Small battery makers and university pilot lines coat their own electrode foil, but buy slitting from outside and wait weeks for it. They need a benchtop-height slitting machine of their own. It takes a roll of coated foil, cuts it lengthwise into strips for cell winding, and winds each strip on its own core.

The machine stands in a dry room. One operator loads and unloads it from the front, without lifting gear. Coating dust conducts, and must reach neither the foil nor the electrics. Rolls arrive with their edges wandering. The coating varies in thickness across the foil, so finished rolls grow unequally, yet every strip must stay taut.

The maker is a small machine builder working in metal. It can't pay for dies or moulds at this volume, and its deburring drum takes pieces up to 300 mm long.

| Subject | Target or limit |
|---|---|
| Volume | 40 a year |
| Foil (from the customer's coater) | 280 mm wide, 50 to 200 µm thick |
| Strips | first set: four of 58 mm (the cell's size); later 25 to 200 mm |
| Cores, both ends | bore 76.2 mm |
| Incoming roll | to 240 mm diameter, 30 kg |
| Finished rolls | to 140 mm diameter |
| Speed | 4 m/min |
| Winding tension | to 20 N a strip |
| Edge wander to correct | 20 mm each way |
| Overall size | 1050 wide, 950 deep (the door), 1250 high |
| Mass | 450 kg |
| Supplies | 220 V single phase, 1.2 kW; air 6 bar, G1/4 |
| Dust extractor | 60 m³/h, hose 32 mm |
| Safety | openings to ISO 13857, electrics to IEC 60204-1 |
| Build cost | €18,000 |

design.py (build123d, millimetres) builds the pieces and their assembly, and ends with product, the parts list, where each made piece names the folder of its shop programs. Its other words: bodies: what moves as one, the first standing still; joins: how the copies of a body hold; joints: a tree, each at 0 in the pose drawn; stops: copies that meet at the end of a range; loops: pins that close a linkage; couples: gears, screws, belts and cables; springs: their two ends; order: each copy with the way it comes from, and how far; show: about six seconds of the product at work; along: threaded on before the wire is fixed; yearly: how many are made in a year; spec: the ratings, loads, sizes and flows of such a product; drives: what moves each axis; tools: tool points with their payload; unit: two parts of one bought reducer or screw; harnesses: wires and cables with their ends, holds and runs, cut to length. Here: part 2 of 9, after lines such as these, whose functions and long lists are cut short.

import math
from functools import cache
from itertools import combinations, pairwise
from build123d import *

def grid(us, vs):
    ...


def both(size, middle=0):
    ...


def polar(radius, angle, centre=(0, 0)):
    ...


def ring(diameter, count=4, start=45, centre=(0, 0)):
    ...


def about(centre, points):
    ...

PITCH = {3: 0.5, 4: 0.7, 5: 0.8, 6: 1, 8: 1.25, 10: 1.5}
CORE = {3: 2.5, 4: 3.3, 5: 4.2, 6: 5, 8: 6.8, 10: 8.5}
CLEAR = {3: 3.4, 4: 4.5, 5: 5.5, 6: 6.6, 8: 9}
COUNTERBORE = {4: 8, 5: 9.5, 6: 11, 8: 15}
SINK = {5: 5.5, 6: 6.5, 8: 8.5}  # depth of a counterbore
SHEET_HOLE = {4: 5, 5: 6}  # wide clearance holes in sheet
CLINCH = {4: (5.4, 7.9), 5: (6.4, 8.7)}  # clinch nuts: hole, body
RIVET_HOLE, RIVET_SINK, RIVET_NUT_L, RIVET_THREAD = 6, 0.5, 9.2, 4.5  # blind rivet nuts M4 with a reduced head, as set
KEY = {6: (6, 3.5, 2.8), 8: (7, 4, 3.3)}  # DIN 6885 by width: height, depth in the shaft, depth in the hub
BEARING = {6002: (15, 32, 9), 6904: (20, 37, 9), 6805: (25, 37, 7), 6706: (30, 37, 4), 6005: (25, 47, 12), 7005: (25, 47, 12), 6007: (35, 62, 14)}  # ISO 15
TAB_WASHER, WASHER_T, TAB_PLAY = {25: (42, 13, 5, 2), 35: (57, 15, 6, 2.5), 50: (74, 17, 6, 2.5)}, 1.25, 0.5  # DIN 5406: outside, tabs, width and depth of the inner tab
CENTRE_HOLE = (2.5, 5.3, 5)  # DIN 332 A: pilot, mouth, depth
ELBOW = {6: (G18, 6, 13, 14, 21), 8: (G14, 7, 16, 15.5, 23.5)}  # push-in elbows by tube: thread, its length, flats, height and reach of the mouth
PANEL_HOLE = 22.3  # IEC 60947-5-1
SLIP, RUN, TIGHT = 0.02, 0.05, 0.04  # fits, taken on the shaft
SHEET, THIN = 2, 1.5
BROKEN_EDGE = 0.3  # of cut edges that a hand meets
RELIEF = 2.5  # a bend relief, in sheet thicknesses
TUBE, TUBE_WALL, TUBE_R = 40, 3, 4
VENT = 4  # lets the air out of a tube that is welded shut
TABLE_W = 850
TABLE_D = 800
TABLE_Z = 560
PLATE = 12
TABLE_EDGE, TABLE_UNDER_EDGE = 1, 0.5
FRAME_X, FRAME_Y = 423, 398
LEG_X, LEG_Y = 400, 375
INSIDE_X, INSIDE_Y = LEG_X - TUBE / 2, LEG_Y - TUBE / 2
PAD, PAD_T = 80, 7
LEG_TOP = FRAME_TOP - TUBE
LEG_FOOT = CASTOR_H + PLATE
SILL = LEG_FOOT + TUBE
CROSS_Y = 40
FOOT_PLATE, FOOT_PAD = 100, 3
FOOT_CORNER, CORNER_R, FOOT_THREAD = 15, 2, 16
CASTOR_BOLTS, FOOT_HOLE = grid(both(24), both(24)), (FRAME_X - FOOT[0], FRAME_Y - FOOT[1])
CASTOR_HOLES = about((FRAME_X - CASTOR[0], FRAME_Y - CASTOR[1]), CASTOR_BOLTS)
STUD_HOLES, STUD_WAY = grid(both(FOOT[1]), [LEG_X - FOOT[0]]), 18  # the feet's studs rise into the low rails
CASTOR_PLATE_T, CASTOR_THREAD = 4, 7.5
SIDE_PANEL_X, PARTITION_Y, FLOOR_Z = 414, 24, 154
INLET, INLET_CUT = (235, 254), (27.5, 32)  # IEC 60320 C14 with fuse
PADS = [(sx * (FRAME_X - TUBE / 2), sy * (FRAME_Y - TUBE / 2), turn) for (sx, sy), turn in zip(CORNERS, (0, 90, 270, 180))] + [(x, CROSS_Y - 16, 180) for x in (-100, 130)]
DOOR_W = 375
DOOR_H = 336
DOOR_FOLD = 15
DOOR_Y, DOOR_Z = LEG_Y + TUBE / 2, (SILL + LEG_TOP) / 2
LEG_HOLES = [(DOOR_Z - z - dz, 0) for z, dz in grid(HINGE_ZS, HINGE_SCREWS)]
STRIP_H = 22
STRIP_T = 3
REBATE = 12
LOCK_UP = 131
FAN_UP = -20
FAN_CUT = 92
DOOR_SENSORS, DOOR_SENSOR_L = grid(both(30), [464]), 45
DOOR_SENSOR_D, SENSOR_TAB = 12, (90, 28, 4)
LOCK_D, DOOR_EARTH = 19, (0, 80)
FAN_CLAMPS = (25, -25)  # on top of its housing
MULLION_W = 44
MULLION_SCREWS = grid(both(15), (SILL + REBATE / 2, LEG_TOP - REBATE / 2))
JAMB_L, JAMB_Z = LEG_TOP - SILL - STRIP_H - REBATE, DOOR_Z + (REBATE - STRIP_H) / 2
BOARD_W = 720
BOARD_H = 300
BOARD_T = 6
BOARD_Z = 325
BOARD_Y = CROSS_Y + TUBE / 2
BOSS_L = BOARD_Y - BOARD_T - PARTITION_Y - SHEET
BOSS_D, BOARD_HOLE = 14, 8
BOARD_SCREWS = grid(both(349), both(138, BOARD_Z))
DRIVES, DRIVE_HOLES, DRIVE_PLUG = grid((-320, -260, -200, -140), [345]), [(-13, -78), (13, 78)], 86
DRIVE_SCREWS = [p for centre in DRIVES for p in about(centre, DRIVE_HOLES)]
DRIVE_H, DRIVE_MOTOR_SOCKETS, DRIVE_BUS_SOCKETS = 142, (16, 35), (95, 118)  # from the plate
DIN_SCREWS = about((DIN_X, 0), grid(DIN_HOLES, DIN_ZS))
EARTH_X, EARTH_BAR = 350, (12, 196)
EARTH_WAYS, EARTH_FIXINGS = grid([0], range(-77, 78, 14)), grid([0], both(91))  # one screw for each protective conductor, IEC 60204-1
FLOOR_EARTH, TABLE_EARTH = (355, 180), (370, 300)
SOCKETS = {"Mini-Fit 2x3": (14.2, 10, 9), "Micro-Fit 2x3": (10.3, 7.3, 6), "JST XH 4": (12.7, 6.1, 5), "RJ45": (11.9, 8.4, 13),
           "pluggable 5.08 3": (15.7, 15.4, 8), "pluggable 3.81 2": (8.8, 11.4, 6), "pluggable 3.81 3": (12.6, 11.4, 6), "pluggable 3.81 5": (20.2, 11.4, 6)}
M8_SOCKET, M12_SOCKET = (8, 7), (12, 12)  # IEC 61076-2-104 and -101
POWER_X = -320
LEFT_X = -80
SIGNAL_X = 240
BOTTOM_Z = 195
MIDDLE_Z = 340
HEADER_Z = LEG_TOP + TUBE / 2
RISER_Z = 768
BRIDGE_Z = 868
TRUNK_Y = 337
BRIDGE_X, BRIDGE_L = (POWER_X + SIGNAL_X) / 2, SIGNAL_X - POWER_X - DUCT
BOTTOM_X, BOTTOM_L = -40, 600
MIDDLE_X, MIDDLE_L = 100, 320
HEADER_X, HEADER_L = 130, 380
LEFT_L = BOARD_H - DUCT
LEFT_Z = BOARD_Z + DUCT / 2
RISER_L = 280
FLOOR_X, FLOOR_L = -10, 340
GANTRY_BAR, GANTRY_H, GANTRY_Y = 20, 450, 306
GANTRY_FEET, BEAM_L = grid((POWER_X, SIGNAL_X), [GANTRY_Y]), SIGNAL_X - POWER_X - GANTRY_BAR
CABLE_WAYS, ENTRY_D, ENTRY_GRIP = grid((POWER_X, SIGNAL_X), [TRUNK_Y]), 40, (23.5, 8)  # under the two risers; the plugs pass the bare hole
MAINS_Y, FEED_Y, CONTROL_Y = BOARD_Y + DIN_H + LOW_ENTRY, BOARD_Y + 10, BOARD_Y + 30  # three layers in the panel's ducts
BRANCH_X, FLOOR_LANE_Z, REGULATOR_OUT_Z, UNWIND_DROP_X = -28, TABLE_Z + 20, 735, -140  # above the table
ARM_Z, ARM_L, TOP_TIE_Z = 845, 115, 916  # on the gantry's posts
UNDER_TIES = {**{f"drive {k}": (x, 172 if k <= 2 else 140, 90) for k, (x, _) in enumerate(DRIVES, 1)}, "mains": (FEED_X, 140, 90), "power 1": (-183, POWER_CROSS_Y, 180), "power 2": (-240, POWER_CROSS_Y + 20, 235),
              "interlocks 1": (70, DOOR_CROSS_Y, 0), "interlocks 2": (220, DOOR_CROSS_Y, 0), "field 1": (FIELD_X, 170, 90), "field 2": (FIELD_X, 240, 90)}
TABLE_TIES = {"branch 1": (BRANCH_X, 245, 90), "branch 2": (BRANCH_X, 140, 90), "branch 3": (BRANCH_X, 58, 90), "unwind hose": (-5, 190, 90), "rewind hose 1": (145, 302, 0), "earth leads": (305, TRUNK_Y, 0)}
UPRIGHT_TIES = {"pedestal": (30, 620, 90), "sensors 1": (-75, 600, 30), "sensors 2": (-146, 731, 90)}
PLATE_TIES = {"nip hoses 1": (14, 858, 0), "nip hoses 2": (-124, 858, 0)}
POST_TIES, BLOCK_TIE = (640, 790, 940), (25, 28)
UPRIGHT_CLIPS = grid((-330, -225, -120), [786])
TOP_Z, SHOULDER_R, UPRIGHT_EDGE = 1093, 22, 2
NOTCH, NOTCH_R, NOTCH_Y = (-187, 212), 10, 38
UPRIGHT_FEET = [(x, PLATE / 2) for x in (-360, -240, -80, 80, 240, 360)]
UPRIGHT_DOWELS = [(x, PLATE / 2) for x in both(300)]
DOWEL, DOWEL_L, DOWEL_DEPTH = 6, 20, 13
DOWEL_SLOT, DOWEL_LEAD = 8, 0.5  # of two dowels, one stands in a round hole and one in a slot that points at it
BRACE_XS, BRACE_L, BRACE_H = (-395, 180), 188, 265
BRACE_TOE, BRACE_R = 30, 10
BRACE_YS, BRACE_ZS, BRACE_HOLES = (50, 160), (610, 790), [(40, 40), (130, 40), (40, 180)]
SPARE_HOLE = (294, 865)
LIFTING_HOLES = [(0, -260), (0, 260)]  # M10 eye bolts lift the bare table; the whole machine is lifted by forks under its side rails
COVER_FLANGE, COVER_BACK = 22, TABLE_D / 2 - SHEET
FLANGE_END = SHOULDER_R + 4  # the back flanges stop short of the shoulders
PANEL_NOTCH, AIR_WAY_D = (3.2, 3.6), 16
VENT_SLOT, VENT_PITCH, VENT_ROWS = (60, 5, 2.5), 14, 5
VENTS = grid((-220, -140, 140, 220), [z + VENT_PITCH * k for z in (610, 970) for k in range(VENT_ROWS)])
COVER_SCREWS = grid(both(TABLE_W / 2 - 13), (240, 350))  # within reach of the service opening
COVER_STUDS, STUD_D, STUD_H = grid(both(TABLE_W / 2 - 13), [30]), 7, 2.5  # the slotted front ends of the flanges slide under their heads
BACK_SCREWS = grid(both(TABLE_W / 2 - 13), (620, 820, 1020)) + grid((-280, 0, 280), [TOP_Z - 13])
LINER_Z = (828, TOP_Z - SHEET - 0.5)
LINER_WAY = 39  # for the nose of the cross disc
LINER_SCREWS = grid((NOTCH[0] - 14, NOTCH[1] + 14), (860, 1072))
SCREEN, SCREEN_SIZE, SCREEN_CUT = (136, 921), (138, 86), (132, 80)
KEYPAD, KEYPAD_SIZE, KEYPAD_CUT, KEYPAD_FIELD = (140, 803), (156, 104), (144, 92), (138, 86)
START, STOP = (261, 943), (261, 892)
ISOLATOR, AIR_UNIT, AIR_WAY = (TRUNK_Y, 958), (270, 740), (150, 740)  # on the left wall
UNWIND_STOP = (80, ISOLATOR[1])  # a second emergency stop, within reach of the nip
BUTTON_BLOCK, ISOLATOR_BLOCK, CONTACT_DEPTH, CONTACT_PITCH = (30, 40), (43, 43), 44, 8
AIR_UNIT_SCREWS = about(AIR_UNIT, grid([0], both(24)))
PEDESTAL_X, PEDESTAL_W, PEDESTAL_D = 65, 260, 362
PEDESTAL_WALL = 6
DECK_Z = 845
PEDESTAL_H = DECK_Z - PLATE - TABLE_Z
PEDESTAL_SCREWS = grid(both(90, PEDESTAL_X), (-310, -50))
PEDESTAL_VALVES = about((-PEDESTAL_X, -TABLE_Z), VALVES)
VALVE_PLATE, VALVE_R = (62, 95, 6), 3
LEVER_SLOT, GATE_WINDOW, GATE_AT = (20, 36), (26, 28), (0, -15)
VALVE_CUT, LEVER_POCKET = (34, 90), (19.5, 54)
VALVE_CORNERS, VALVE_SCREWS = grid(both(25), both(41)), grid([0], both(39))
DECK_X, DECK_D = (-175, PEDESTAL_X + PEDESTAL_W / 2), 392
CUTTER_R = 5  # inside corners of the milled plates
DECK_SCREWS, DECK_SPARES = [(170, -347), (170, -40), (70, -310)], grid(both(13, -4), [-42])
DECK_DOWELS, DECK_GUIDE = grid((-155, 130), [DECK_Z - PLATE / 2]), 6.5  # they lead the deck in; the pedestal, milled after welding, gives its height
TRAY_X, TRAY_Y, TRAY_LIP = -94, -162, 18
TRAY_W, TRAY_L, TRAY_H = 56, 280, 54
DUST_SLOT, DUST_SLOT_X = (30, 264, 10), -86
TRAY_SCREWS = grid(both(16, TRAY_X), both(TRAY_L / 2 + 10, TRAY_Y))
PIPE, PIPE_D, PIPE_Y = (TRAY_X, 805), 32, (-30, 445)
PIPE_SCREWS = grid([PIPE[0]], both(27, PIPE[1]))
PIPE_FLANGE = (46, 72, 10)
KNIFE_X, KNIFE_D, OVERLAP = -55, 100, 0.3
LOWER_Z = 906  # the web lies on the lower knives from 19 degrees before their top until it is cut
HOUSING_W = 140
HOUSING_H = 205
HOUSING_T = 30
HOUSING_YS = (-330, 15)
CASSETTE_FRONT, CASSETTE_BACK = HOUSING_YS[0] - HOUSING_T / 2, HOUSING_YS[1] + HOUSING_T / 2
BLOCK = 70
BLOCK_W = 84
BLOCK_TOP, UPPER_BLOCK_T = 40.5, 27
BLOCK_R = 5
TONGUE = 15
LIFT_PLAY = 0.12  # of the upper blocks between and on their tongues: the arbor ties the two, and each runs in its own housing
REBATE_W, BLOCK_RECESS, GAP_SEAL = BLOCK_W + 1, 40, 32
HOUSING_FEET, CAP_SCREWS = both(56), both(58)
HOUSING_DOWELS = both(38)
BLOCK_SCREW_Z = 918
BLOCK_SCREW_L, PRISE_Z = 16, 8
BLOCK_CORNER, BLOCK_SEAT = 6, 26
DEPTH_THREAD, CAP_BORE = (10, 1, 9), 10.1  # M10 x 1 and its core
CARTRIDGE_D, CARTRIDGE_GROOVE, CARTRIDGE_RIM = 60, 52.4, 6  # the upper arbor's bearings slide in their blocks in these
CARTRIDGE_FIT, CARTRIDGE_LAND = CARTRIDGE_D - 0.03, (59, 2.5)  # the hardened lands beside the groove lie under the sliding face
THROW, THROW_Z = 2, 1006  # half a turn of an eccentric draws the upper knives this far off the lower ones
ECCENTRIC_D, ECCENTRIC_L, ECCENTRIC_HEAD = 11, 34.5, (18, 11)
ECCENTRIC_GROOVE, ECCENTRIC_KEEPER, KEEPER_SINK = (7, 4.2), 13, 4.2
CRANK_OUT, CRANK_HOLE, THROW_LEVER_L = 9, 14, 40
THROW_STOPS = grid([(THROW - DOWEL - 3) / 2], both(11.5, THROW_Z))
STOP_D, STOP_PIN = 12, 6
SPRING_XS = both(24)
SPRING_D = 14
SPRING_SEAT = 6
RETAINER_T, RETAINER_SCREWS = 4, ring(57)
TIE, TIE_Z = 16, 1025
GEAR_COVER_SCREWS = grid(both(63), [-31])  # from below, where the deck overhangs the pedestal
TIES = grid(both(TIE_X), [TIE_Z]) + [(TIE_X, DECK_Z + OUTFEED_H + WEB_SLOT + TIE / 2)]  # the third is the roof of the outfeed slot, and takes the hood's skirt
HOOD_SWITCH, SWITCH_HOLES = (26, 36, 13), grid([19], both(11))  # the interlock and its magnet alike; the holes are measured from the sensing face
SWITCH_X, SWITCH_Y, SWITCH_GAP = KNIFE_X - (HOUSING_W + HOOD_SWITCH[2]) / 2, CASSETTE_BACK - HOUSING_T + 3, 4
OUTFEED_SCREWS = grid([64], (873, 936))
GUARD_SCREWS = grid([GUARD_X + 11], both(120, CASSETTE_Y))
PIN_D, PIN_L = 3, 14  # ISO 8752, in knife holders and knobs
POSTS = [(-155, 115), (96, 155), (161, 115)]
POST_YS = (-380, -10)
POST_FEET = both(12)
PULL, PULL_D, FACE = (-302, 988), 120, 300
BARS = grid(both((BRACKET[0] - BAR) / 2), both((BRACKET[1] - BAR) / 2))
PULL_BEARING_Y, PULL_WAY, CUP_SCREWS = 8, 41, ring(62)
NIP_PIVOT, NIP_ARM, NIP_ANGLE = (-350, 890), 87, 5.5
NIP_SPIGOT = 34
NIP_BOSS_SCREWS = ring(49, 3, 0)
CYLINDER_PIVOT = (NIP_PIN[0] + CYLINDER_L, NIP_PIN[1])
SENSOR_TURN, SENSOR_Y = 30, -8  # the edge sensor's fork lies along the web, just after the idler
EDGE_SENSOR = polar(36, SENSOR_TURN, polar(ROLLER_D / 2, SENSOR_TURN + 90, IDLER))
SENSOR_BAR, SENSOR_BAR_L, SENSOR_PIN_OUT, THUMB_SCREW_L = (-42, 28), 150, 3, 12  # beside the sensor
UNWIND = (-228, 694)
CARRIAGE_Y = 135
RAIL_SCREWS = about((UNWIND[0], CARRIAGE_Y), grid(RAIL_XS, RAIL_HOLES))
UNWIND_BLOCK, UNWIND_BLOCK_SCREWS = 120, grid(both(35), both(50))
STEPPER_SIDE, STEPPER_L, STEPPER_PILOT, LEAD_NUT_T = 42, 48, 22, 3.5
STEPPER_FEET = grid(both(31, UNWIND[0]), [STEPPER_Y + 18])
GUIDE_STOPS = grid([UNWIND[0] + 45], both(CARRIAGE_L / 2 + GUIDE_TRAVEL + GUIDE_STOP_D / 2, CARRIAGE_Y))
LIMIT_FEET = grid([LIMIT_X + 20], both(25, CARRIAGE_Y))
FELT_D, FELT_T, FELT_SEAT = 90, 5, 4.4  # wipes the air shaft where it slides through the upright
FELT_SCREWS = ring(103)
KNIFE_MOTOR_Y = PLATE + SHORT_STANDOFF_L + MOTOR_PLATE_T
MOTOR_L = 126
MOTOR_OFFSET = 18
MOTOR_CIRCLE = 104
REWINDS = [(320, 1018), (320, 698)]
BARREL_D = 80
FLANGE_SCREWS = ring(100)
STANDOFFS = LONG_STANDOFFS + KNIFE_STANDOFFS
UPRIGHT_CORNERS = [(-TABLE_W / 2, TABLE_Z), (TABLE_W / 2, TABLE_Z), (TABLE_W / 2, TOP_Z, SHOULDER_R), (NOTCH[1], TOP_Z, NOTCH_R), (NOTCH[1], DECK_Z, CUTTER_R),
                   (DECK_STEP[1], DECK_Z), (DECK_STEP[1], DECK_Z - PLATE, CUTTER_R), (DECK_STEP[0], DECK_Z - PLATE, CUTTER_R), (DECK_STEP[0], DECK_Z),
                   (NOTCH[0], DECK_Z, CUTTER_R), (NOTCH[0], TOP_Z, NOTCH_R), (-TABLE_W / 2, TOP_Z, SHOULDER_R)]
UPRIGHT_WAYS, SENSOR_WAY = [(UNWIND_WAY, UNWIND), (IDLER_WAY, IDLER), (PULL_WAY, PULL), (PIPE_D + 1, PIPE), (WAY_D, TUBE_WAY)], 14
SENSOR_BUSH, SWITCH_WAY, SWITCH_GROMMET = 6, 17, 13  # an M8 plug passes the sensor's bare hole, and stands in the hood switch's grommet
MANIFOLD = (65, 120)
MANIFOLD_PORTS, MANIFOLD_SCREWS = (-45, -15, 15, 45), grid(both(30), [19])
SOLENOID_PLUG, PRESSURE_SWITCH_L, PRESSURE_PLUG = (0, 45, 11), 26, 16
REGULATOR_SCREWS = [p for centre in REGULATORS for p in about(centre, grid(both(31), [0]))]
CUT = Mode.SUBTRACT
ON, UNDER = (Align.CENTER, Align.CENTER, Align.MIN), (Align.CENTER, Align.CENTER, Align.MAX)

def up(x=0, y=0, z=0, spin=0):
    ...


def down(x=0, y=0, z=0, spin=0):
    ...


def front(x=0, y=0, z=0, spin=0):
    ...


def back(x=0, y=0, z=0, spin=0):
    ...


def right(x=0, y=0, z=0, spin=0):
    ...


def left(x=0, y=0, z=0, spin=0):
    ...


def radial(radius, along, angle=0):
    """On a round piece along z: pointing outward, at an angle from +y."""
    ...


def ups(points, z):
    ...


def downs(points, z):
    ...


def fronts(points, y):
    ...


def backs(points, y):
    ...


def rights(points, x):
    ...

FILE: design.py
def lefts(points, x):
    return [left(x, y, z) for y, z in points]


def motor_bolts(x, z, turn):
    return ring(MOTOR_CIRCLE, centre=polar(MOTOR_OFFSET, 90 + turn, (x, z)))


def duct_holes(length):
    return grid((*both(length / 2 - 30), *[0] * (length > 500)), [0])


def duct_screws(ducts, z=0):
    return [place * Pos(*hole, z) for place, length in ducts for hole in duct_holes(length)]


def on_face(face, level, ties):
    """The places of tie mounts on a face that looks that way; the bundle runs along their x."""
    axis = {left: 0, right: 0, front: 1, back: 1, up: 2, down: 2}[face]
    return {name: face(*spot[:axis], level, *spot[axis:], turn) for name, (*spot, turn) in ties.items()}


# The ducts' places and lengths
PANEL_DUCTS = [(back(BOTTOM_X, BOARD_Y, BOTTOM_Z), BOTTOM_L), (back(MIDDLE_X, BOARD_Y, MIDDLE_Z), MIDDLE_L), (back(LEFT_X, BOARD_Y, LEFT_Z, 90), LEFT_L)]
HEADER_DUCT, BRIDGE_DUCT = (back(HEADER_X, BOARD_Y, HEADER_Z), HEADER_L), (back(BRIDGE_X, GANTRY_Y + GANTRY_BAR / 2, BRIDGE_Z), BRIDGE_L)
RISER_DUCTS = [(back(x, y + GANTRY_BAR / 2, RISER_Z, 90), RISER_L) for x, y in GANTRY_FEET]
FLOOR_DUCT = (up(FLOOR_X, TRUNK_Y, TABLE_Z), FLOOR_L)

# The tie mounts' places
UNDER_MOUNTS, TABLE_MOUNTS = on_face(down, TABLE_Z - PLATE, UNDER_TIES), on_face(up, TABLE_Z, TABLE_TIES)
UPRIGHT_MOUNTS, PLATE_MOUNTS = on_face(back, PLATE, UPRIGHT_TIES), on_face(back, KNIFE_MOTOR_Y, PLATE_TIES)
BLOCK_MOUNTS = {"carriage": right(UNWIND[0] + UNWIND_BLOCK / 2, CARRIAGE_Y + BLOCK_TIE[0], UNWIND[1] + BLOCK_TIE[1], 90)}
GANTRY_FRONT_MOUNTS = on_face(front, GANTRY_Y - GANTRY_BAR / 2, {"beam": (UNWIND_DROP_X, BRIDGE_Z, 90), **{f"rewind hose {k}": (SIGNAL_X, z, 90) for k, z in enumerate(POST_TIES, 2)}})
GANTRY_BACK_MOUNTS = on_face(back, GANTRY_Y + GANTRY_BAR / 2, {"left post": (POWER_X, TOP_TIE_Z, 90), "right post": (SIGNAL_X, TOP_TIE_Z, 90)})

# The sockets of the bought units, each on its own piece: the plug, and the place of the mouth
DRIVE_SOCKETS = {"motor": ("Mini-Fit 2x3", back(0, DRIVE_PLUG, DRIVE_MOTOR_SOCKETS[0])), "Hall": ("Micro-Fit 2x3", back(0, DRIVE_PLUG, DRIVE_MOTOR_SOCKETS[1])), "mains": ("pluggable 5.08 3", front(0, -DRIVE_PLUG, MAINS_Y - BOARD_Y)),
                 "in": ("RJ45", front(0, -DRIVE_H / 2, DRIVE_BUS_SOCKETS[0])), "out": ("RJ45", front(0, -DRIVE_H / 2, DRIVE_BUS_SOCKETS[1]))}
MOTOR_SOCKETS = {"motor": ("Mini-Fit 2x3", down(-6, MOTOR_OFFSET, -MOTOR_L)), "Hall": ("Micro-Fit 2x3", down(8, MOTOR_OFFSET, -MOTOR_L))}
STEPPER_SOCKETS = {"motor": ("JST XH 4", down(0, -12, -STEPPER_L))}
SCREEN_SOCKETS = {"port": ("pluggable 3.81 5", back(44, SCREEN_CUT[1] / 2 - 0.2, -14))}
KEYPAD_SOCKETS = {name: (plug, right(KEYPAD_CUT[0] / 2 - 0.2, y, -25)) for name, plug, y in (("mains", "pluggable 5.08 3", 32), ("brake", "pluggable 3.81 2", 5), ("set", "pluggable 3.81 3", -20))}
BRAKE_SOCKET, FAN_SOCKET = radial(61.5, 6, 60), back(FAN_CLAMPS[0], FAN_CUT / 2 - 0.1, FAN_CLAMPS[1])
BUTTON_ROWS, ISOLATOR_ROWS = [right(BUTTON_BLOCK[0] / 2, 0, -30), left(-BUTTON_BLOCK[0] / 2, 0, -30)], [down(x, 0, -CONTACT_DEPTH, 90) for x in both(10)]
HOOD_SOCKET, DUMP_SOCKET, PRESSURE_SOCKET = right(HOOD_SWITCH[0], 0, HOOD_SWITCH[2] / 2), back(*SOLENOID_PLUG), up(0, -PRESSURE_PLUG, PRESSURE_SWITCH_L)

# The edge sensor's place on the upright, and that of its bar
SENSOR_AXIS = front(EDGE_SENSOR[0], 0, EDGE_SENSOR[1], SENSOR_TURN)
SENSOR_BAR_PLACE = SENSOR_AXIS * Pos(*SENSOR_BAR)


# Sketches


def oblong(width, height, radius=0, at=((0, 0),)):
    with BuildSketch() as sketch:
        with Locations(*at):
            if 2 * radius >= min(width, height):
                SlotOverall(max(width, height), min(width, height), rotation=90 * (height > width))
            elif radius:
                RectangleRounded(width, height, radius)
            else:
                Rectangle(width, height)
    return sketch.sketch


def outline(*corners):
    """Corners (u, v) or (u, v, radius), anticlockwise."""
    with BuildSketch() as sketch:
        Polygon(*[corner[:2] for corner in corners], align=None)
        for u, v, radius in (corner for corner in corners if len(corner) == 3):
            fillet(sketch.vertices().sort_by_distance((u, v, 0))[0], radius)
    return sketch.sketch


def hexagon(flats):
    with BuildSketch() as sketch:
        RegularPolygon(flats / 2, 6, major_radius=False)
    return sketch.sketch


def link(length, angle, root_d, tip_d):
    """Two round ends and their common tangents."""
    tip, side = polar(length, angle), math.degrees(math.acos((root_d - tip_d) / 2 / length))
    with BuildSketch() as sketch:
        with BuildLine():
            root = CenterArc((0, 0), root_d / 2, angle + side, 360 - 2 * side)
            end = CenterArc(tip, tip_d / 2, angle - side, 2 * side)
            Line(root @ 1, end @ 0)
            Line(end @ 1, root @ 0)
        make_face()
    return sketch.sketch


def sectors(inner_d, outer_d, width, angles):
    with BuildSketch() as sketch:
        for angle in angles:
            Polygon(*[polar(r, angle + a * width / 2) for r, a in ((inner_d / 4, -1), (outer_d, -1), (outer_d, 1), (inner_d / 4, 1))], align=None)
        Circle(outer_d / 2, mode=Mode.INTERSECT)
        Circle(inner_d / 2, mode=CUT)
    return sketch.sketch


def folded(thickness, *corners):
    """A sheet with square folds, left of the line through the corners; a third number is that fold's inside radius."""
    line = [Vector(corner[:2]) for corner in corners]
    aside = [(b - a).normalized().rotate(Axis.Z, 90) * thickness for a, b in zip(line, line[1:])]
    other = [line[0] + aside[0], *(p + a + b for p, a, b in zip(line[1:], aside, aside[1:])), line[-1] + aside[-1]]
    with BuildSketch() as sketch:
        Polygon(*line, *other[::-1], align=None)
        for k in range(1, len(line) - 1):
            radius = corners[k][2] if len(corners[k]) == 3 else thickness
            inner, outer = (other[k], line[k]) if aside[k - 1].cross(aside[k]).Z > 0 else (line[k], other[k])
            fillet(sketch.vertices().sort_by_distance(inner)[0], radius)
            fillet(sketch.vertices().sort_by_distance(outer)[0], radius + thickness)
    return sketch.sketch


def turned(start, outside, inside=0, edge=0.5, root=0):
    """Half section about z. Steps are (diameter, to z); inside is steps or one bore; outer corners are chamfered by edge, or by a step's third number, and inner ones rounded by root."""
    sides = []
    for steps in (outside, inside if isinstance(inside, list) else [(inside, outside[-1][1])]):
        levels = [start] + [step[1] for step in steps]
        sides.append([(Vector(d / 2, z), own[0] if own else edge) for k, (d, _, *own) in enumerate(steps) for z in levels[k : k + 2]])
    loop, points, roots = sides[0] + sides[1][::-1], [], []
    for (before, _), (corner, size), (after, _) in zip(loop[-1:] + loop, loop, loop[1:] + loop[:1]):
        a, b = corner - before, after - corner
        broken = size and corner.X > 0 and a.cross(b).Z > 0 and min(a.length, b.length) > 2.5 * size
        points += [corner - a.normalized() * size, corner + b.normalized() * size] if broken else [corner]
        roots += [corner] * (a.cross(b).Z < 0 < 2 * root < min(a.length, b.length))
    with BuildSketch(Plane.XZ) as sketch:
        Polygon(*points, align=None)
        for corner in roots:
            fillet(sketch.vertices().sort_by_distance(corner)[0], root)
    return sketch.sketch


def involute_gear(module, teeth, shift):
    pitch, pressure = module * teeth / 2, math.radians(20)
    base, root, tip = pitch * math.cos(pressure), pitch + (shift - 1.25) * module, pitch + (shift + 1) * module
    unrolled = lambda r: math.degrees(math.tan(math.acos(base / r)) - math.acos(base / r))
    half = lambda r: (90 + math.degrees(2 * shift * math.tan(pressure))) / teeth + unrolled(pitch) - unrolled(r)
    radii = [base + (tip - base) * k / 5 for k in (0.3, 1, 2, 3, 4, 5)]
    heel = half(radii[0]) + math.degrees(0.45 * module / root)
    with BuildSketch() as sketch:
        with BuildLine():
            for k in range(teeth):
                middle = 90 + 360 * k / teeth
                for side in (-1, 1):
                    flank = Spline(*[polar(r, middle + side * half(r)) for r in radii])
                    foot = PolarLine(flank @ 0, radii[0] - root - module / 2, middle + 180)
                    TangentArc(foot @ 1, polar(root, middle + side * heel), tangent=foot % 1)
                CenterArc((0, 0), tip, middle - half(tip), 2 * half(tip))
                CenterArc((0, 0), root, middle + heel, 360 / teeth - 2 * heel)
        make_face()
    return sketch.sketch


# Features, made in the BuildPart that calls them. Holes run from each place against the way it points.


def pad(sketch, z0, z1, place=Location(), mode=Mode.ADD):
    add(extrude(place * Pos(0, 0, z0) * sketch, z1 - z0, dir=Plane(place).z_dir, mode=Mode.PRIVATE), mode=mode)


def block(xs, ys, zs, mode=Mode.ADD):
    with Locations((sum(xs) / 2, sum(ys) / 2, sum(zs) / 2)):
        Box(*(abs(b - a) for a, b in (xs, ys, zs)), mode=mode)


def boss(diameter, z0, z1, place=Location(), mode=Mode.ADD):
    with Locations(place * Pos(0, 0, z0)):
        Cylinder(diameter / 2, z1 - z0, align=ON, mode=mode)


def holes(places, diameter, depth):
    with Locations(*places):
        Cylinder(diameter / 2, depth, align=UNDER, mode=CUT)


def blind(places, diameter, depth):
    holes(places, diameter, depth)
    with Locations(*[place * Pos(0, 0, -depth) for place in places]):
        Cone(0, diameter / 2, 0.3 * diameter, align=UNDER, mode=CUT)


def tapped(places, thread, depth):
    blind(places, CORE[thread], depth + 2 * PITCH[thread])
    holes(places, thread, depth)


def ports(places, thread, depth):
    holes(places, thread[2], depth + 3)
    holes(places, thread[0], depth)


def counterbored(places, thread, depth, sink):
    holes(places, CLEAR[thread], depth)
    holes(places, COUNTERBORE[thread], sink)


def countersunk(places, thread, depth, hole=None):
    holes(places, hole or CLEAR[thread], depth)
    with Locations(*places):
        Cone(0, 1.12 * thread, 1.12 * thread, align=UNDER, mode=CUT)


def lead_in(places, diameter, size=0.5):
    with Locations(*places):
        Cone(diameter / 2, diameter / 2 + size, size, align=UNDER, mode=CUT)


def seats(places, diameter, depth, lead=0.5):
    """Bored or reamed H7."""
    holes(places, diameter, depth)
    lead_in(places, diameter, lead)


def dowel_holes(places):
    """Reamed H7, for the free end of a dowel."""
    blind(places, DOWEL, DOWEL_DEPTH)
    lead_in(places, DOWEL)


def dowel_slot(place):
    """Along x, and H7 across: it takes up the scatter in the distance of two dowels."""
    slot = oblong(DOWEL_SLOT, DOWEL, DOWEL / 2)
    pad(slot, -DOWEL_DEPTH, 0, place, CUT)
    add(place * Pos(0, 0, -DOWEL_LEAD) * extrude(slot, DOWEL_LEAD, taper=-45, mode=Mode.PRIVATE), mode=CUT)


def rivet_nut_holes(places):
    holes(places, RIVET_HOLE, TUBE_WALL)
    lead_in(places, RIVET_HOLE, RIVET_SINK)

def centre_holes(places):
    pilot, mouth, depth = CENTRE_HOLE
    blind(places, pilot, depth)
    with Locations(*places):
        Cone(0, mouth / 2, mouth / 2 / math.tan(math.radians(30)), align=UNDER, mode=CUT)


def milled_slot(place, width, length, depth, root):
    with BuildPart(mode=Mode.PRIVATE) as slot:
        pad(oblong(width, length, width / 2), -depth, 1)
        if root:
            fillet(slot.edges().group_by(Axis.Z)[0], root)
    add(place * slot.part, mode=CUT)


def tab_slot(diameter, washer, end, root=0):
    """For a tab washer, from the face that it lies on out through the thread's end."""
    _, _, width, depth = TAB_WASHER[diameter]
    milled_slot(radial(diameter / 2, (washer + end) / 2), width, abs(end - washer) + width, depth + TAB_PLAY, root)


def keyseat(diameter, width, middle, length, root=0):
    milled_slot(radial(diameter / 2, middle), width, length, KEY[width][1], root)


def keyway(diameter, width, z0, z1, root=0):
    depth = diameter / 2 + KEY[width][2]
    pad(oblong(width, depth, root, [(0, depth / 2)]), z0, z1, mode=CUT)


def break_cut_edges(sheet, thickness, size):
    """On both sides of all that has been cut so far. Sheets too large for the tumbler are scraped and brushed by hand, while flat."""
    narrow = lambda face: 2 * face.area < thickness * sum(edge.length for edge in face.edges())
    cut = {edge for face in sheet.faces() if narrow(face) for edge in face.edges()}
    if size:
        chamfer([edge for face in sheet.faces() if not narrow(face) for edge in face.edges() if edge in cut], size)


def sockets(table):
    for plug, place in table.values():
        width, height, depth = SOCKETS[plug]
        pad(oblong(width, height), -depth, 0, place, CUT)


def round_socket(place, size=M8_SOCKET):
    diameter, length = size
    boss(diameter, 0, length, place)
    holes([place * Pos(0, 0, length)], 0.7 * diameter, length - 1)


def circle_at(body, diameter, z):
    return body.edges().filter_by(GeomType.CIRCLE).filter_by(lambda edge: abs(2 * edge.radius - diameter) + abs(edge.arc_center.Z - z) < 0.01)


def key_place(diameter, width, middle):
    return radial(diameter / 2 - KEY[width][1], middle)


def elbow_mouth(tube):
    *_, height, reach = ELBOW[tube]
    return right(reach, 0, height)


def throttle_mouth(port):
    return Pos(0, 24, port) * Rot(0, 135, 0) * Pos(0, 0, 20)


# Stand


def square_tube(length, mitred=False, underside=()):
    """Along x; a mitred one is longest at -y."""
    with BuildPart() as tube:
        pad(oblong(TUBE, TUBE, TUBE_R), *both(length / 2), right())
        pad(oblong(TUBE - 2 * TUBE_WALL, TUBE - 2 * TUBE_WALL, TUBE_R - TUBE_WALL), *both(length / 2), right(), CUT)
        if mitred:
            a, b = length / 2 + TUBE / 2, length / 2 - 1.5 * TUBE
            pad(outline((-a, -TUBE), (a, -TUBE), (b, TUBE), (-b, TUBE)), *both(TUBE), mode=Mode.INTERSECT)
        for x, y, diameter in underside:
            holes([down(x, y, -TUBE / 2)], diameter, TUBE_WALL)
    return tube.part


def make_long_top_rail():
    return square_tube(2 * FRAME_X, True, [(0, 0, VENT)])


def make_side_top_rail():
    return square_tube(2 * FRAME_Y, True)


def make_cross_top_rail():
    with BuildPart() as rail:
        add(square_tube(2 * (FRAME_X - TUBE), underside=[(0, 0, VENT)]))
        with Locations((0, -CROSS_Y, -HEADER_Z)):
            rivet_nut_holes(duct_screws([HEADER_DUCT]))
    return rail.part


def make_front_leg():
    return square_tube(LEG_TOP - LEG_FOOT, underside=[(0, 0, VENT)])


def make_rear_leg():
    """It stands on the low rails' mitre."""
    with BuildPart() as leg:
        add(square_tube(LEG_TOP - SILL, underside=[(0, 0, VENT)]))
        rivet_nut_holes(ups(LEG_HOLES, TUBE / 2))  # for the hinges
    return leg.part


def make_side_low_rail():
    """Square at the front leg, mitred at the back."""
    with BuildPart() as rail:
        add(square_tube(2 * LEG_Y + TUBE, True, [(x, y, STUD_WAY) for x, y in STUD_HOLES]))
        split(bisect_by=Plane.YZ.offset(-INSIDE_Y))
    return rail.part


def make_mirrored_side_low_rail():
    with BuildPart() as rail:
        mirror(make_side_low_rail(), Plane.YZ)
    return rail.part


def make_rear_low_rail():
    return square_tube(2 * LEG_X + TUBE, True)


def make_cross_low_rail():
    return square_tube(2 * INSIDE_X, underside=[(0, 0, VENT)])


def make_foot_plate():
    """The origin lies under the frame's corner."""
    with BuildPart() as plate:
        pad(outline((0, 0, CORNER_R), (FOOT_PLATE, 0, CORNER_R), (FOOT_PLATE, FOOT_PLATE - FOOT_CORNER), (FOOT_PLATE - FOOT_CORNER, FOOT_PLATE), (0, FOOT_PLATE, CORNER_R)), 0, PLATE)
        holes([down(*FOOT_HOLE)], FOOT_THREAD, PLATE)  # M16
        tapped(downs(CASTOR_HOLES, 0), 6, CASTOR_THREAD)
    return plate.part


def make_mirrored_foot_plate():
    with BuildPart() as plate:
        mirror(make_foot_plate(), Plane.YZ)
    return plate.part


def make_table_pad():
    with BuildPart() as plate:
        pad(oblong(PAD, PAD, CORNER_R, [((PAD - TUBE) / 2,) * 2]), 0, PAD_T)
        holes([down()], 6, PAD_T)  # M6
    return plate.part


def make_left_panel():
    with BuildPart() as panel:
        extrude(oblong(2 * INSIDE_Y, LEG_TOP - SILL), SHEET)
    return panel.part


def make_right_panel():
    with BuildPart() as panel:
        add(make_left_panel())
        extrude(oblong(*INLET_CUT, 1, [(INLET[0], INLET[1] - DOOR_Z)]), SHEET, mode=CUT)
    return panel.part


def make_partition():
    with BuildPart() as panel:
        extrude(oblong(2 * SIDE_PANEL_X, LEG_TOP - SILL), SHEET)
    return panel.part


def make_cabinet_floor():
    with BuildPart() as panel:
        extrude(oblong(2 * INSIDE_X, INSIDE_Y - TUBE), SHEET)
    return panel.part


def rebate_strip(length, width):
    """Four of them carry the seal that the doors shut on."""
    with BuildPart() as strip:
        extrude(oblong(length, width), STRIP_T)
    return strip.part


def make_door_strip():  # the locks' cams turn behind it
    with BuildPart() as strip:
        add(rebate_strip(2 * INSIDE_X, STRIP_H))
        holes(downs(about((0, STRIP_H / 2 - LEG_TOP), MULLION_SCREWS), 0), 3, STRIP_T)  # M3
    return strip.part


def make_sill_strip():
    with BuildPart() as strip:
        add(rebate_strip(2 * INSIDE_X, REBATE))
        holes(downs(about((0, -SILL - REBATE / 2), MULLION_SCREWS), 0), 3, STRIP_T)  # M3
    return strip.part


def make_jamb_strip():
    return rebate_strip(JAMB_L, REBATE)


def make_mullion():  # both doors shut on it, and it carries their sensors
    with BuildPart() as post:
        extrude(oblong(MULLION_W, LEG_TOP - SILL - 1, CORNER_R), STRIP_T)
        extrude(oblong(*SENSOR_TAB, [(0, DOOR_SENSORS[0][1] - DOOR_Z)]), STRIP_T)
        with Locations((0, -DOOR_Z)):
            holes(downs(DOOR_SENSORS, 0), DOOR_SENSOR_D + 0.5, STRIP_T)
            holes(downs(MULLION_SCREWS, 0), CLEAR[3], STRIP_T)
    return post.part


def make_panel_boss():
    with BuildPart() as post:
        revolve(turned(0, [(BOSS_D, BOSS_L)]), Axis.Z)
        tapped([up(z=BOSS_L)], 6, 14)
    return post.part


def make_cabinet_door():
    with BuildPart() as door:
        for across, along, place in ((DOOR_W, DOOR_H, front()), (DOOR_H, DOOR_W, right())):
            pad(folded(THIN, (across / 2, -DOOR_FOLD), (across / 2, 0), (-across / 2, 0), (-across / 2, -DOOR_FOLD)), *both(along / 2 - RELIEF * THIN), place)
        holes([up(0, LOCK_UP)], LOCK_D + 0.2, THIN)
        extrude(oblong(FAN_CUT, FAN_CUT, 1, [(0, FAN_UP)]), -THIN, mode=CUT)
    return door.part


def make_mounting_plate():
    with BuildPart() as plate:
        pad(oblong(BOARD_W, BOARD_H, 4), 0, BOARD_T, front())
        with Locations((0, 0, -BOARD_Z)):
            holes(backs(BOARD_SCREWS, 0), BOARD_HOLE, BOARD_T)
            holes(backs(DRIVE_SCREWS + DIN_SCREWS, 0) + duct_screws(PANEL_DUCTS, -BOARD_Y), 4, BOARD_T)  # M4
        holes(backs(about((EARTH_X, 0), EARTH_FIXINGS), 0), CLEAR[5], BOARD_T)
    return plate.part


def make_earth_bar():
    side, length = EARTH_BAR
    with BuildPart() as bar:
        Box(side, length, side, align=ON)
        holes(ups(EARTH_WAYS, side), 5, side)  # M5
        holes(ups(EARTH_FIXINGS, side), CLEAR[5], side)
    return bar.part


def make_gantry_post():  # carries a riser duct
    half = GANTRY_BAR / 2
    with BuildPart() as body:
        Box(GANTRY_BAR, GANTRY_BAR, GANTRY_H, align=ON)
        tapped([down()], 8, 22)
        with Locations((0, 0, -TABLE_Z)):
            holes([back(0, half, RISER_Z + u) for u, _ in duct_holes(RISER_L)] + backs(grid([0], (*POST_TIES, TOP_TIE_Z)), half), 4, GANTRY_BAR)  # M4
            holes(rights(grid([0], (ARM_Z, BRIDGE_Z)), half), CLEAR[6], GANTRY_BAR)
    return body.part


def make_gantry_beam():
    with BuildPart() as beam:
        Box(BEAM_L, GANTRY_BAR, GANTRY_BAR)
        tapped([left(-BEAM_L / 2), right(BEAM_L / 2)], 6, 18)
        holes(backs([*duct_holes(BRIDGE_L), (UNWIND_DROP_X - BRIDGE_X, 0)], GANTRY_BAR / 2), 4, GANTRY_BAR)  # M4
    return beam.part


def make_tie_arm():  # carries the cables out to the tension controller
    with BuildPart() as arm:
        Box(GANTRY_BAR, GANTRY_BAR, ARM_L, align=ON)
        tapped([down()], 6, 18)
    return arm.part


# Table, upright and pedestal


def make_table():
    with BuildPart() as table:
        Box(TABLE_W, TABLE_D, PLATE, align=UNDER)
        chamfer(table.edges().group_by(Axis.Z)[-1], TABLE_EDGE)
        chamfer(table.edges().group_by(Axis.Z)[0], TABLE_UNDER_EDGE)
        chamfer(table.edges().filter_by(Axis.Z), TABLE_UNDER_EDGE)
        counterbored([up(x, y) for x, y, _ in PADS], 6, PLATE, SINK[6])
        countersunk(downs(UPRIGHT_FEET + grid(BRACE_XS, BRACE_YS), -PLATE), 6, PLATE)
        seats(ups(UPRIGHT_DOWELS, 0), DOWEL - SLIP, PLATE)
        holes(ups(PEDESTAL_SCREWS, 0), CLEAR[8], PLATE)
        holes(ups(CABLE_WAYS, 0), ENTRY_D, PLATE)
        countersunk(downs(GANTRY_FEET, -PLATE), 8, PLATE)
        with Locations((0, 0, -TABLE_Z)):
            tapped([*duct_screws([FLOOR_DUCT]), *TABLE_MOUNTS.values(), *UNDER_MOUNTS.values()], 4, 7.5)  # blind, so that no dust falls into the cabinet
        for thread, points in ((4, RAIL_SCREWS + REGULATOR_SCREWS), (5, COVER_SCREWS + COVER_STUDS + STEPPER_FEET + LIMIT_FEET + about(MANIFOLD, MANIFOLD_SCREWS) + [TABLE_EARTH]), (6, GUIDE_STOPS), (10, LIFTING_HOLES)):
            holes(ups(points, 0), thread, PLATE)  # tapped through
    return table.part


def make_upright():
    with BuildPart() as upright:
        with Locations((0, 0, -TABLE_Z)):
            pad(outline(*UPRIGHT_CORNERS), -PLATE, 0, front())
            chamfer(upright.edges().group_by(Axis.Y)[0].sort_by(Axis.Z)[1:], UPRIGHT_EDGE)
            for diameter, centre in UPRIGHT_WAYS + [(SENSOR_WAY, EDGE_SENSOR)]:
                holes(fronts([centre], 0), diameter, PLATE)
            seats(fronts(REWINDS, 0), BARREL_D, PLATE)
            seats(backs([NIP_PIVOT], PLATE), NIP_SPIGOT, PLATE)
            seats(backs([PULL], PLATE), BEARING[6005][1], PLATE - PULL_BEARING_Y)  # for a 6005
            countersunk(fronts(STANDOFFS + grid(BRACE_XS, BRACE_ZS) + [CYLINDER_PIVOT], 0), 6, PLATE)
            counterbored(fronts([SPARE_HOLE], 0), 8, PLATE, SINK[8])
            for thread, points in ((5, about(PULL, BARS)), (6, [p for centre in REWINDS for p in about(centre, FLANGE_SCREWS)])):
                holes(fronts(points, 0), CLEAR[thread], PLATE)
            holes([SENSOR_BAR_PLACE], CLEAR[5], PLATE)
            holes(fronts(about(PULL, CUP_SCREWS) + about(NIP_PIVOT, NIP_BOSS_SCREWS), 0), 5, PLATE)  # M5
            tapped([*backs(LINER_SCREWS + UPRIGHT_CLIPS + about(UNWIND, FELT_SCREWS), PLATE), *UPRIGHT_MOUNTS.values()], 4, 7)
            holes(backs([UNWIND], PLATE), FELT_D, FELT_SEAT)
            seats(fronts(DECK_DOWELS, 0), DOWEL - SLIP, PLATE)
        tapped(downs(UPRIGHT_FEET, 0), 6, 15)
        seats([down(*UPRIGHT_DOWELS[0])], DOWEL, DOWEL_DEPTH)
        dowel_slot(down(*UPRIGHT_DOWELS[1]))
    return upright.part


def make_brace():
    with BuildPart() as brace:
        pad(outline((0, 0), (BRACE_L, 0), (BRACE_L, BRACE_TOE, BRACE_R), (BRACE_TOE, BRACE_H, BRACE_R), (0, BRACE_H)), *both(PLATE / 2), right())
        tapped([down(0, y - PLATE) for y in BRACE_YS] + [front(z=z - TABLE_Z) for z in BRACE_ZS], 6, 15)
        holes(rights(BRACE_HOLES, PLATE / 2), CLEAR[6], PLATE)  # tooling holes
    return brace.part


def pedestal_plate(screws):
    """Welded in between the walls."""
    with BuildPart() as plate:
        block(both(PEDESTAL_W / 2 - PEDESTAL_WALL), (PEDESTAL_WALL - PEDESTAL_D, 0), (0, PLATE))
        holes(downs(about((-PEDESTAL_X, 0), screws), 0), 8, PLATE)  # M8
    return plate.part


def make_pedestal_base():
    return pedestal_plate(PEDESTAL_SCREWS)


def make_pedestal_top():
    return pedestal_plate(DECK_SCREWS)


def make_pedestal_front():
    with BuildPart() as wall:
        block(both(PEDESTAL_W / 2), (0, PEDESTAL_H), (0, PEDESTAL_WALL))
        extrude(oblong(*VALVE_CUT, 3, PEDESTAL_VALVES), PEDESTAL_WALL, mode=CUT)
        holes(downs([p for centre in PEDESTAL_VALVES for p in about(centre, VALVE_CORNERS)], 0), 4, PEDESTAL_WALL)  # M4
    return wall.part


def make_pedestal_side():
    with BuildPart() as wall:
        block((PEDESTAL_WALL - PEDESTAL_D, 0), (0, PEDESTAL_H), (0, PEDESTAL_WALL))
    return wall.part


def make_valve_plate():
    width, height, thick = VALVE_PLATE
    with BuildPart() as plate:
        extrude(oblong(width, height, VALVE_R), -thick)
        extrude(oblong(*LEVER_SLOT, VALVE_R), -thick, mode=CUT)
        extrude(oblong(*GATE_WINDOW, VALVE_R, [GATE_AT]), -thick, mode=CUT)
        countersunk(ups(VALVE_CORNERS + VALVE_SCREWS, 0), 4, thick)
    return plate.part


# Cover


def make_cover(edge=BROKEN_EDGE):
    half, high, lip = TABLE_W / 2, TOP_Z - TABLE_Z, COVER_FLANGE
    fold = COVER_BACK - 3 * SHEET
    with BuildPart() as cover:
        shell = folded(SHEET, (half - lip, 0), (half, 0), (half, high, SHOULDER_R - SHEET), (-half, high, SHOULDER_R - SHEET), (-half, 0), (lip - half, 0))
        pad(shell, -fold, -PLATE, front())
        pad(folded(SHEET, (half, fold), (half, COVER_BACK), (half - lip, COVER_BACK)), 3 * SHEET, high - FLANGE_END)
        pad(folded(SHEET, (lip - half, COVER_BACK), (-half, COVER_BACK), (-half, fold)), 3 * SHEET, high - FLANGE_END)
        pad(folded(SHEET, (COVER_BACK, high - lip), (COVER_BACK, high), (fold, high)), *both(half - FLANGE_END), right())
        pad(oblong(NOTCH[1] - NOTCH[0], 2 * NOTCH_Y, 2, [(sum(NOTCH) / 2, 0)]), high - SHEET, high, mode=CUT)
        for x, y in COVER_STUDS:
            pad(oblong(STUD_D + 0.5, 2 * y + STUD_D + 2, STUD_D, [(x, 0)]), 0, SHEET, mode=CUT)
        break_cut_edges(cover, SHEET, edge)
        holes(downs(COVER_SCREWS, 0), SHEET_HOLE[5], SHEET)
        with Locations((0, 0, -TABLE_Z)):
            for centre, size in ((SCREEN, SCREEN_CUT), (KEYPAD, KEYPAD_CUT)):
                pad(oblong(*size, 1, [centre]), half - SHEET, half, right(), CUT)
            for device in rights([START, STOP], half) + lefts([ISOLATOR, UNWIND_STOP], -half):
                holes([device], PANEL_HOLE, SHEET)
                pad(oblong(*PANEL_NOTCH, 0, [(0, PANEL_HOLE / 2)]), -SHEET, 0, device, CUT)
            holes(lefts([AIR_WAY], -half), AIR_WAY_D, SHEET)
            holes(backs(BACK_SCREWS, COVER_BACK) + lefts(AIR_UNIT_SCREWS, -half), CLINCH[5][0], SHEET)
    return cover.part


def make_service_panel(edge=BROKEN_EDGE):
    half, high = TABLE_W / 2, TOP_Z - TABLE_Z
    with BuildPart() as panel:
        extrude(outline((-half, 0.5), (half, 0.5), (half, high, SHOULDER_R), (-half, high, SHOULDER_R)), SHEET)
        with Locations((0, -TABLE_Z)):
            holes(downs([PIPE], 0), PIPE_D + 3, SHEET)
            pad(oblong(*VENT_SLOT, VENTS), 0, SHEET, mode=CUT)
            break_cut_edges(panel, SHEET, edge)
            holes(downs(BACK_SCREWS, 0), SHEET_HOLE[5], SHEET)
    return panel.part


def make_notch_liner(edge=BROKEN_EDGE):
    (a, b), high = NOTCH, LINER_Z[1] - LINER_Z[0]
    with BuildPart() as liner:
        pad(folded(SHEET, (a - COVER_FLANGE, PLATE), (a, PLATE), (a, NOTCH_Y), (b, NOTCH_Y), (b, PLATE), (b + COVER_FLANGE, PLATE)), 3 * SHEET, high)
        pad(folded(SHEET, (PLATE + 2, 0), (NOTCH_Y + SHEET, 0), (NOTCH_Y + SHEET, 3 * SHEET)), a + 2 * SHEET, b - 2 * SHEET, right())
        break_cut_edges(liner, SHEET, edge)
        with Locations((0, 0, -LINER_Z[0])):
            holes(fronts([(KNIFE_X, LOWER_Z)], NOTCH_Y), LINER_WAY, SHEET)
            holes([front(SWITCH_X, NOTCH_Y, TIE_Z)], SWITCH_WAY, SHEET)  # for the hood switch's plug
            holes(fronts(LINER_SCREWS, PLATE), SHEET_HOLE[4], SHEET)
    return liner.part

# Deck and knife cassette


def make_deck():
    tongue = both(HOUSING_W / 2, KNIFE_X)
    with BuildPart() as deck:
        extrude(outline((DECK_X[0], -DECK_D), (DECK_X[1], -DECK_D), (DECK_X[1], 0), (tongue[1], 0, CUTTER_R), (tongue[1], CASSETTE_BACK), (tongue[0], CASSETTE_BACK), (tongue[0], 0, CUTTER_R), (DECK_X[0], 0)), -PLATE)
        extrude(oblong(*DUST_SLOT, [(DUST_SLOT_X, TRAY_Y)]), -PLATE, mode=CUT)
        counterbored(ups(DECK_SCREWS, 0), 8, PLATE, SINK[8])
        countersunk(downs(about((KNIFE_X, 0), grid(HOUSING_FEET, HOUSING_YS)), -PLATE), 8, PLATE)
        countersunk(downs([(x + u, y) for x, _ in POSTS for u, y in grid(POST_FEET, POST_YS)], -PLATE), 5, PLATE)
        countersunk(downs(GUARD_SCREWS, -PLATE), 4, PLATE)
        countersunk(downs(about((KNIFE_X, CASSETTE_FRONT), GEAR_COVER_SCREWS), -PLATE), 6, PLATE)
        tapped(downs(TRAY_SCREWS, -PLATE), 4, 7.5)
        holes(ups(DECK_SPARES, 0), 6, PLATE)  # M6
        seats(ups(about((KNIFE_X, 0), grid(HOUSING_DOWELS, HOUSING_YS)), 0), DOWEL - SLIP, PLATE)
        guides = backs(about((0, -DECK_Z), DECK_DOWELS), 0)
        blind(guides, DECK_GUIDE, DOWEL_DEPTH)
        lead_in(guides, DECK_GUIDE)
    return deck.part


def make_dust_tray(edge=BROKEN_EDGE):
    end, side = TRAY_L / 2, TRAY_W / 2
    with BuildPart() as tray:
        pad(folded(THIN, (-end - TRAY_LIP, -THIN), (-end, -THIN), (-end, -TRAY_H), (end, -TRAY_H), (end, -THIN), (end + TRAY_LIP, -THIN)), *both(side - RELIEF * THIN), right())
        pad(folded(THIN, (-side, 0), (-side, -TRAY_H), (side, -TRAY_H), (side, 0)), *both(end - RELIEF * THIN), front())
        for way in (-1, 1):  # the walls close up to the corners above the reliefs
            block((way * side, way * (side - THIN)), both(end), (4 * THIN - TRAY_H, 0))
            block(both(side - THIN - 0.3), (way * end, way * (end - THIN)), (4 * THIN - TRAY_H, -3 * THIN))
        break_cut_edges(tray, THIN, edge)
        holes([back(0, end, PIPE[1] - DECK_Z + PLATE)], PIPE_D + 0.5, THIN)
        holes(ups(about((-TRAY_X, -TRAY_Y), TRAY_SCREWS), 0), SHEET_HOLE[4], THIN)
    return tray.part


def make_dust_pipe():  # takes a 32 suction hose
    with BuildPart() as pipe:
        revolve(turned(0, [(PIPE_D, PIPE_Y[1] - PIPE_Y[0])], PIPE_D - 2 * THIN, BROKEN_EDGE), Axis.Z)
    return pipe.part


def make_pipe_flange():
    with BuildPart() as flange:
        extrude(oblong(*PIPE_FLANGE), SHEET)
        holes([down()], PIPE_D + 0.1, SHEET)
        holes(downs(about((-PIPE[0], -PIPE[1]), PIPE_SCREWS), 0), SHEET_HOLE[4], SHEET)
    return flange.part


def make_knife_housing():
    window = [(0, LOWER_Z - BLOCK / 2 + HOUSING_H / 2)]
    with BuildPart() as housing:
        Box(HOUSING_W, HOUSING_T, HOUSING_H, align=ON)
        tapped([down(x) for x in HOUSING_FEET], 8, 15)
        dowel_holes([down(HOUSING_DOWELS[0])])
        dowel_slot(down(HOUSING_DOWELS[1]))
        blind([right(HOUSING_W / 2, 0, PRISE_Z)], 4, 6)  # to prise it off the dowels
        tapped([up(x, 0, HOUSING_H) for x in CAP_SCREWS], 6, 14)
        with Locations((0, 0, -DECK_Z)):
            pad(oblong(BLOCK, HOUSING_H, BLOCK_R, window), *both(HOUSING_T / 2), front(), CUT)
            for face in (front(), back()):  # rebates leave a tongue on each side, which guides the blocks
                pad(oblong(REBATE_W, HOUSING_H, BLOCK_R, window), TONGUE / 2, HOUSING_T / 2, face, CUT)
            holes([right(HOUSING_W / 2, 0, BLOCK_SCREW_Z)], 8, (HOUSING_W - BLOCK) / 2)  # M8
            holes([right(HOUSING_W / 2, 0, BLOCK_SCREW_Z)], CLEAR[8], 15)
            counterbored(fronts(TIES, -HOUSING_T / 2) + backs(TIES, HOUSING_T / 2), 6, HOUSING_T / 2, SINK[6])
            tapped(fronts(OUTFEED_SCREWS, -HOUSING_T / 2) + backs(OUTFEED_SCREWS, HOUSING_T / 2), 4, 7.5)
            seats([left(-HOUSING_W / 2, THROW / 2, THROW_Z)], ECCENTRIC_D, (HOUSING_W - BLOCK) / 2)
            for diameter, depth in ((4, HOUSING_T / 2), (COUNTERBORE[4], KEEPER_SINK)):  # M4, under the gear cover
                holes([front(ECCENTRIC_KEEPER - HOUSING_W / 2, -HOUSING_T / 2, THROW_Z)], diameter, depth)
            tapped(lefts(about((SWITCH_Y - HOUSING_YS[1], TIE_Z), SWITCH_HOLES), -HOUSING_W / 2), 4, 8.5)
            blind(lefts(THROW_STOPS, -HOUSING_W / 2), PIN_D, PIN_L / 2)
    return housing.part


def bearing_block(top, thick, play):
    """A groove on each side runs on the housing's tongue."""
    with BuildPart() as body:
        pad(oblong(BLOCK_W, BLOCK / 2 + top, BLOCK_CORNER, [(0, (top - BLOCK / 2) / 2)]), *both(thick / 2), front())
        side = (BLOCK - play) / 2
        for face in (front(), back()):
            pad(outline((side - BLOCK_R, -BLOCK / 2), (BLOCK_W, -BLOCK / 2), (BLOCK_W, top), (side, top), (side, BLOCK_R - BLOCK / 2)), *both((TONGUE + play) / 2), face, CUT)
    return body.part


def make_lower_block():
    """The bearings go in from -y; the lip at +y is a gap seal against the dust."""
    with BuildPart() as body:
        add(bearing_block(BLOCK / 2, HOUSING_T, RUN))
        for diameter, depth in ((BEARING[7005][1], BLOCK_SEAT), (BLOCK_RECESS, BLOCK_SEAT + 1), (GAP_SEAL, HOUSING_T)):  # seat for two 7005 or one 6005
            holes([front(y=-HOUSING_T / 2)], diameter, depth)
        lead_in([front(y=-HOUSING_T / 2)], BEARING[7005][1])
        tapped(fronts(RETAINER_SCREWS, -HOUSING_T / 2), 4, 7.5)
        holes([up(x, 0, BLOCK / 2) for x in SPRING_XS], SPRING_D + 1, SPRING_SEAT)
        blind([up(z=BLOCK / 2)], STOP_PIN, STOP_PIN + 1.5)  # reamed
    return body.part


def make_upper_block():
    with BuildPart() as body:
        add(bearing_block(BLOCK_TOP, UPPER_BLOCK_T, LIFT_PLAY))
        seats([front(y=-UPPER_BLOCK_T / 2)], CARTRIDGE_D, UPPER_BLOCK_T)
        holes([down(x, 0, -BLOCK / 2) for x in SPRING_XS], SPRING_D + 1, SPRING_SEAT)
        holes([up(z=BLOCK_TOP)], DEPTH_THREAD[0], BLOCK_TOP)
        holes([left(-BLOCK / 2)], CRANK_HOLE, BLOCK / 2)  # for the eccentric's pin
    return body.part


def cartridge(lip, shoulder, bore, groove):
    """z runs outward from the knives. Only with the knives thrown off does the groove lie under the depth screw's point and let the block rise; the point then bars the way back."""
    (land_d, land_l), (near, far) = CARTRIDGE_LAND, both((DOWEL + RUN) / 2, groove)
    outside = [(CARTRIDGE_FIT, near - land_l), (land_d, near), (CARTRIDGE_GROOVE, far), (land_d, far + land_l), (CARTRIDGE_FIT, bore[-1][1])]
    with BuildPart() as body:
        revolve(turned(lip, outside, [(GAP_SEAL, shoulder - 1), (BLOCK_RECESS, shoulder), *bore], 0.2), Axis.Z)
    return body.part
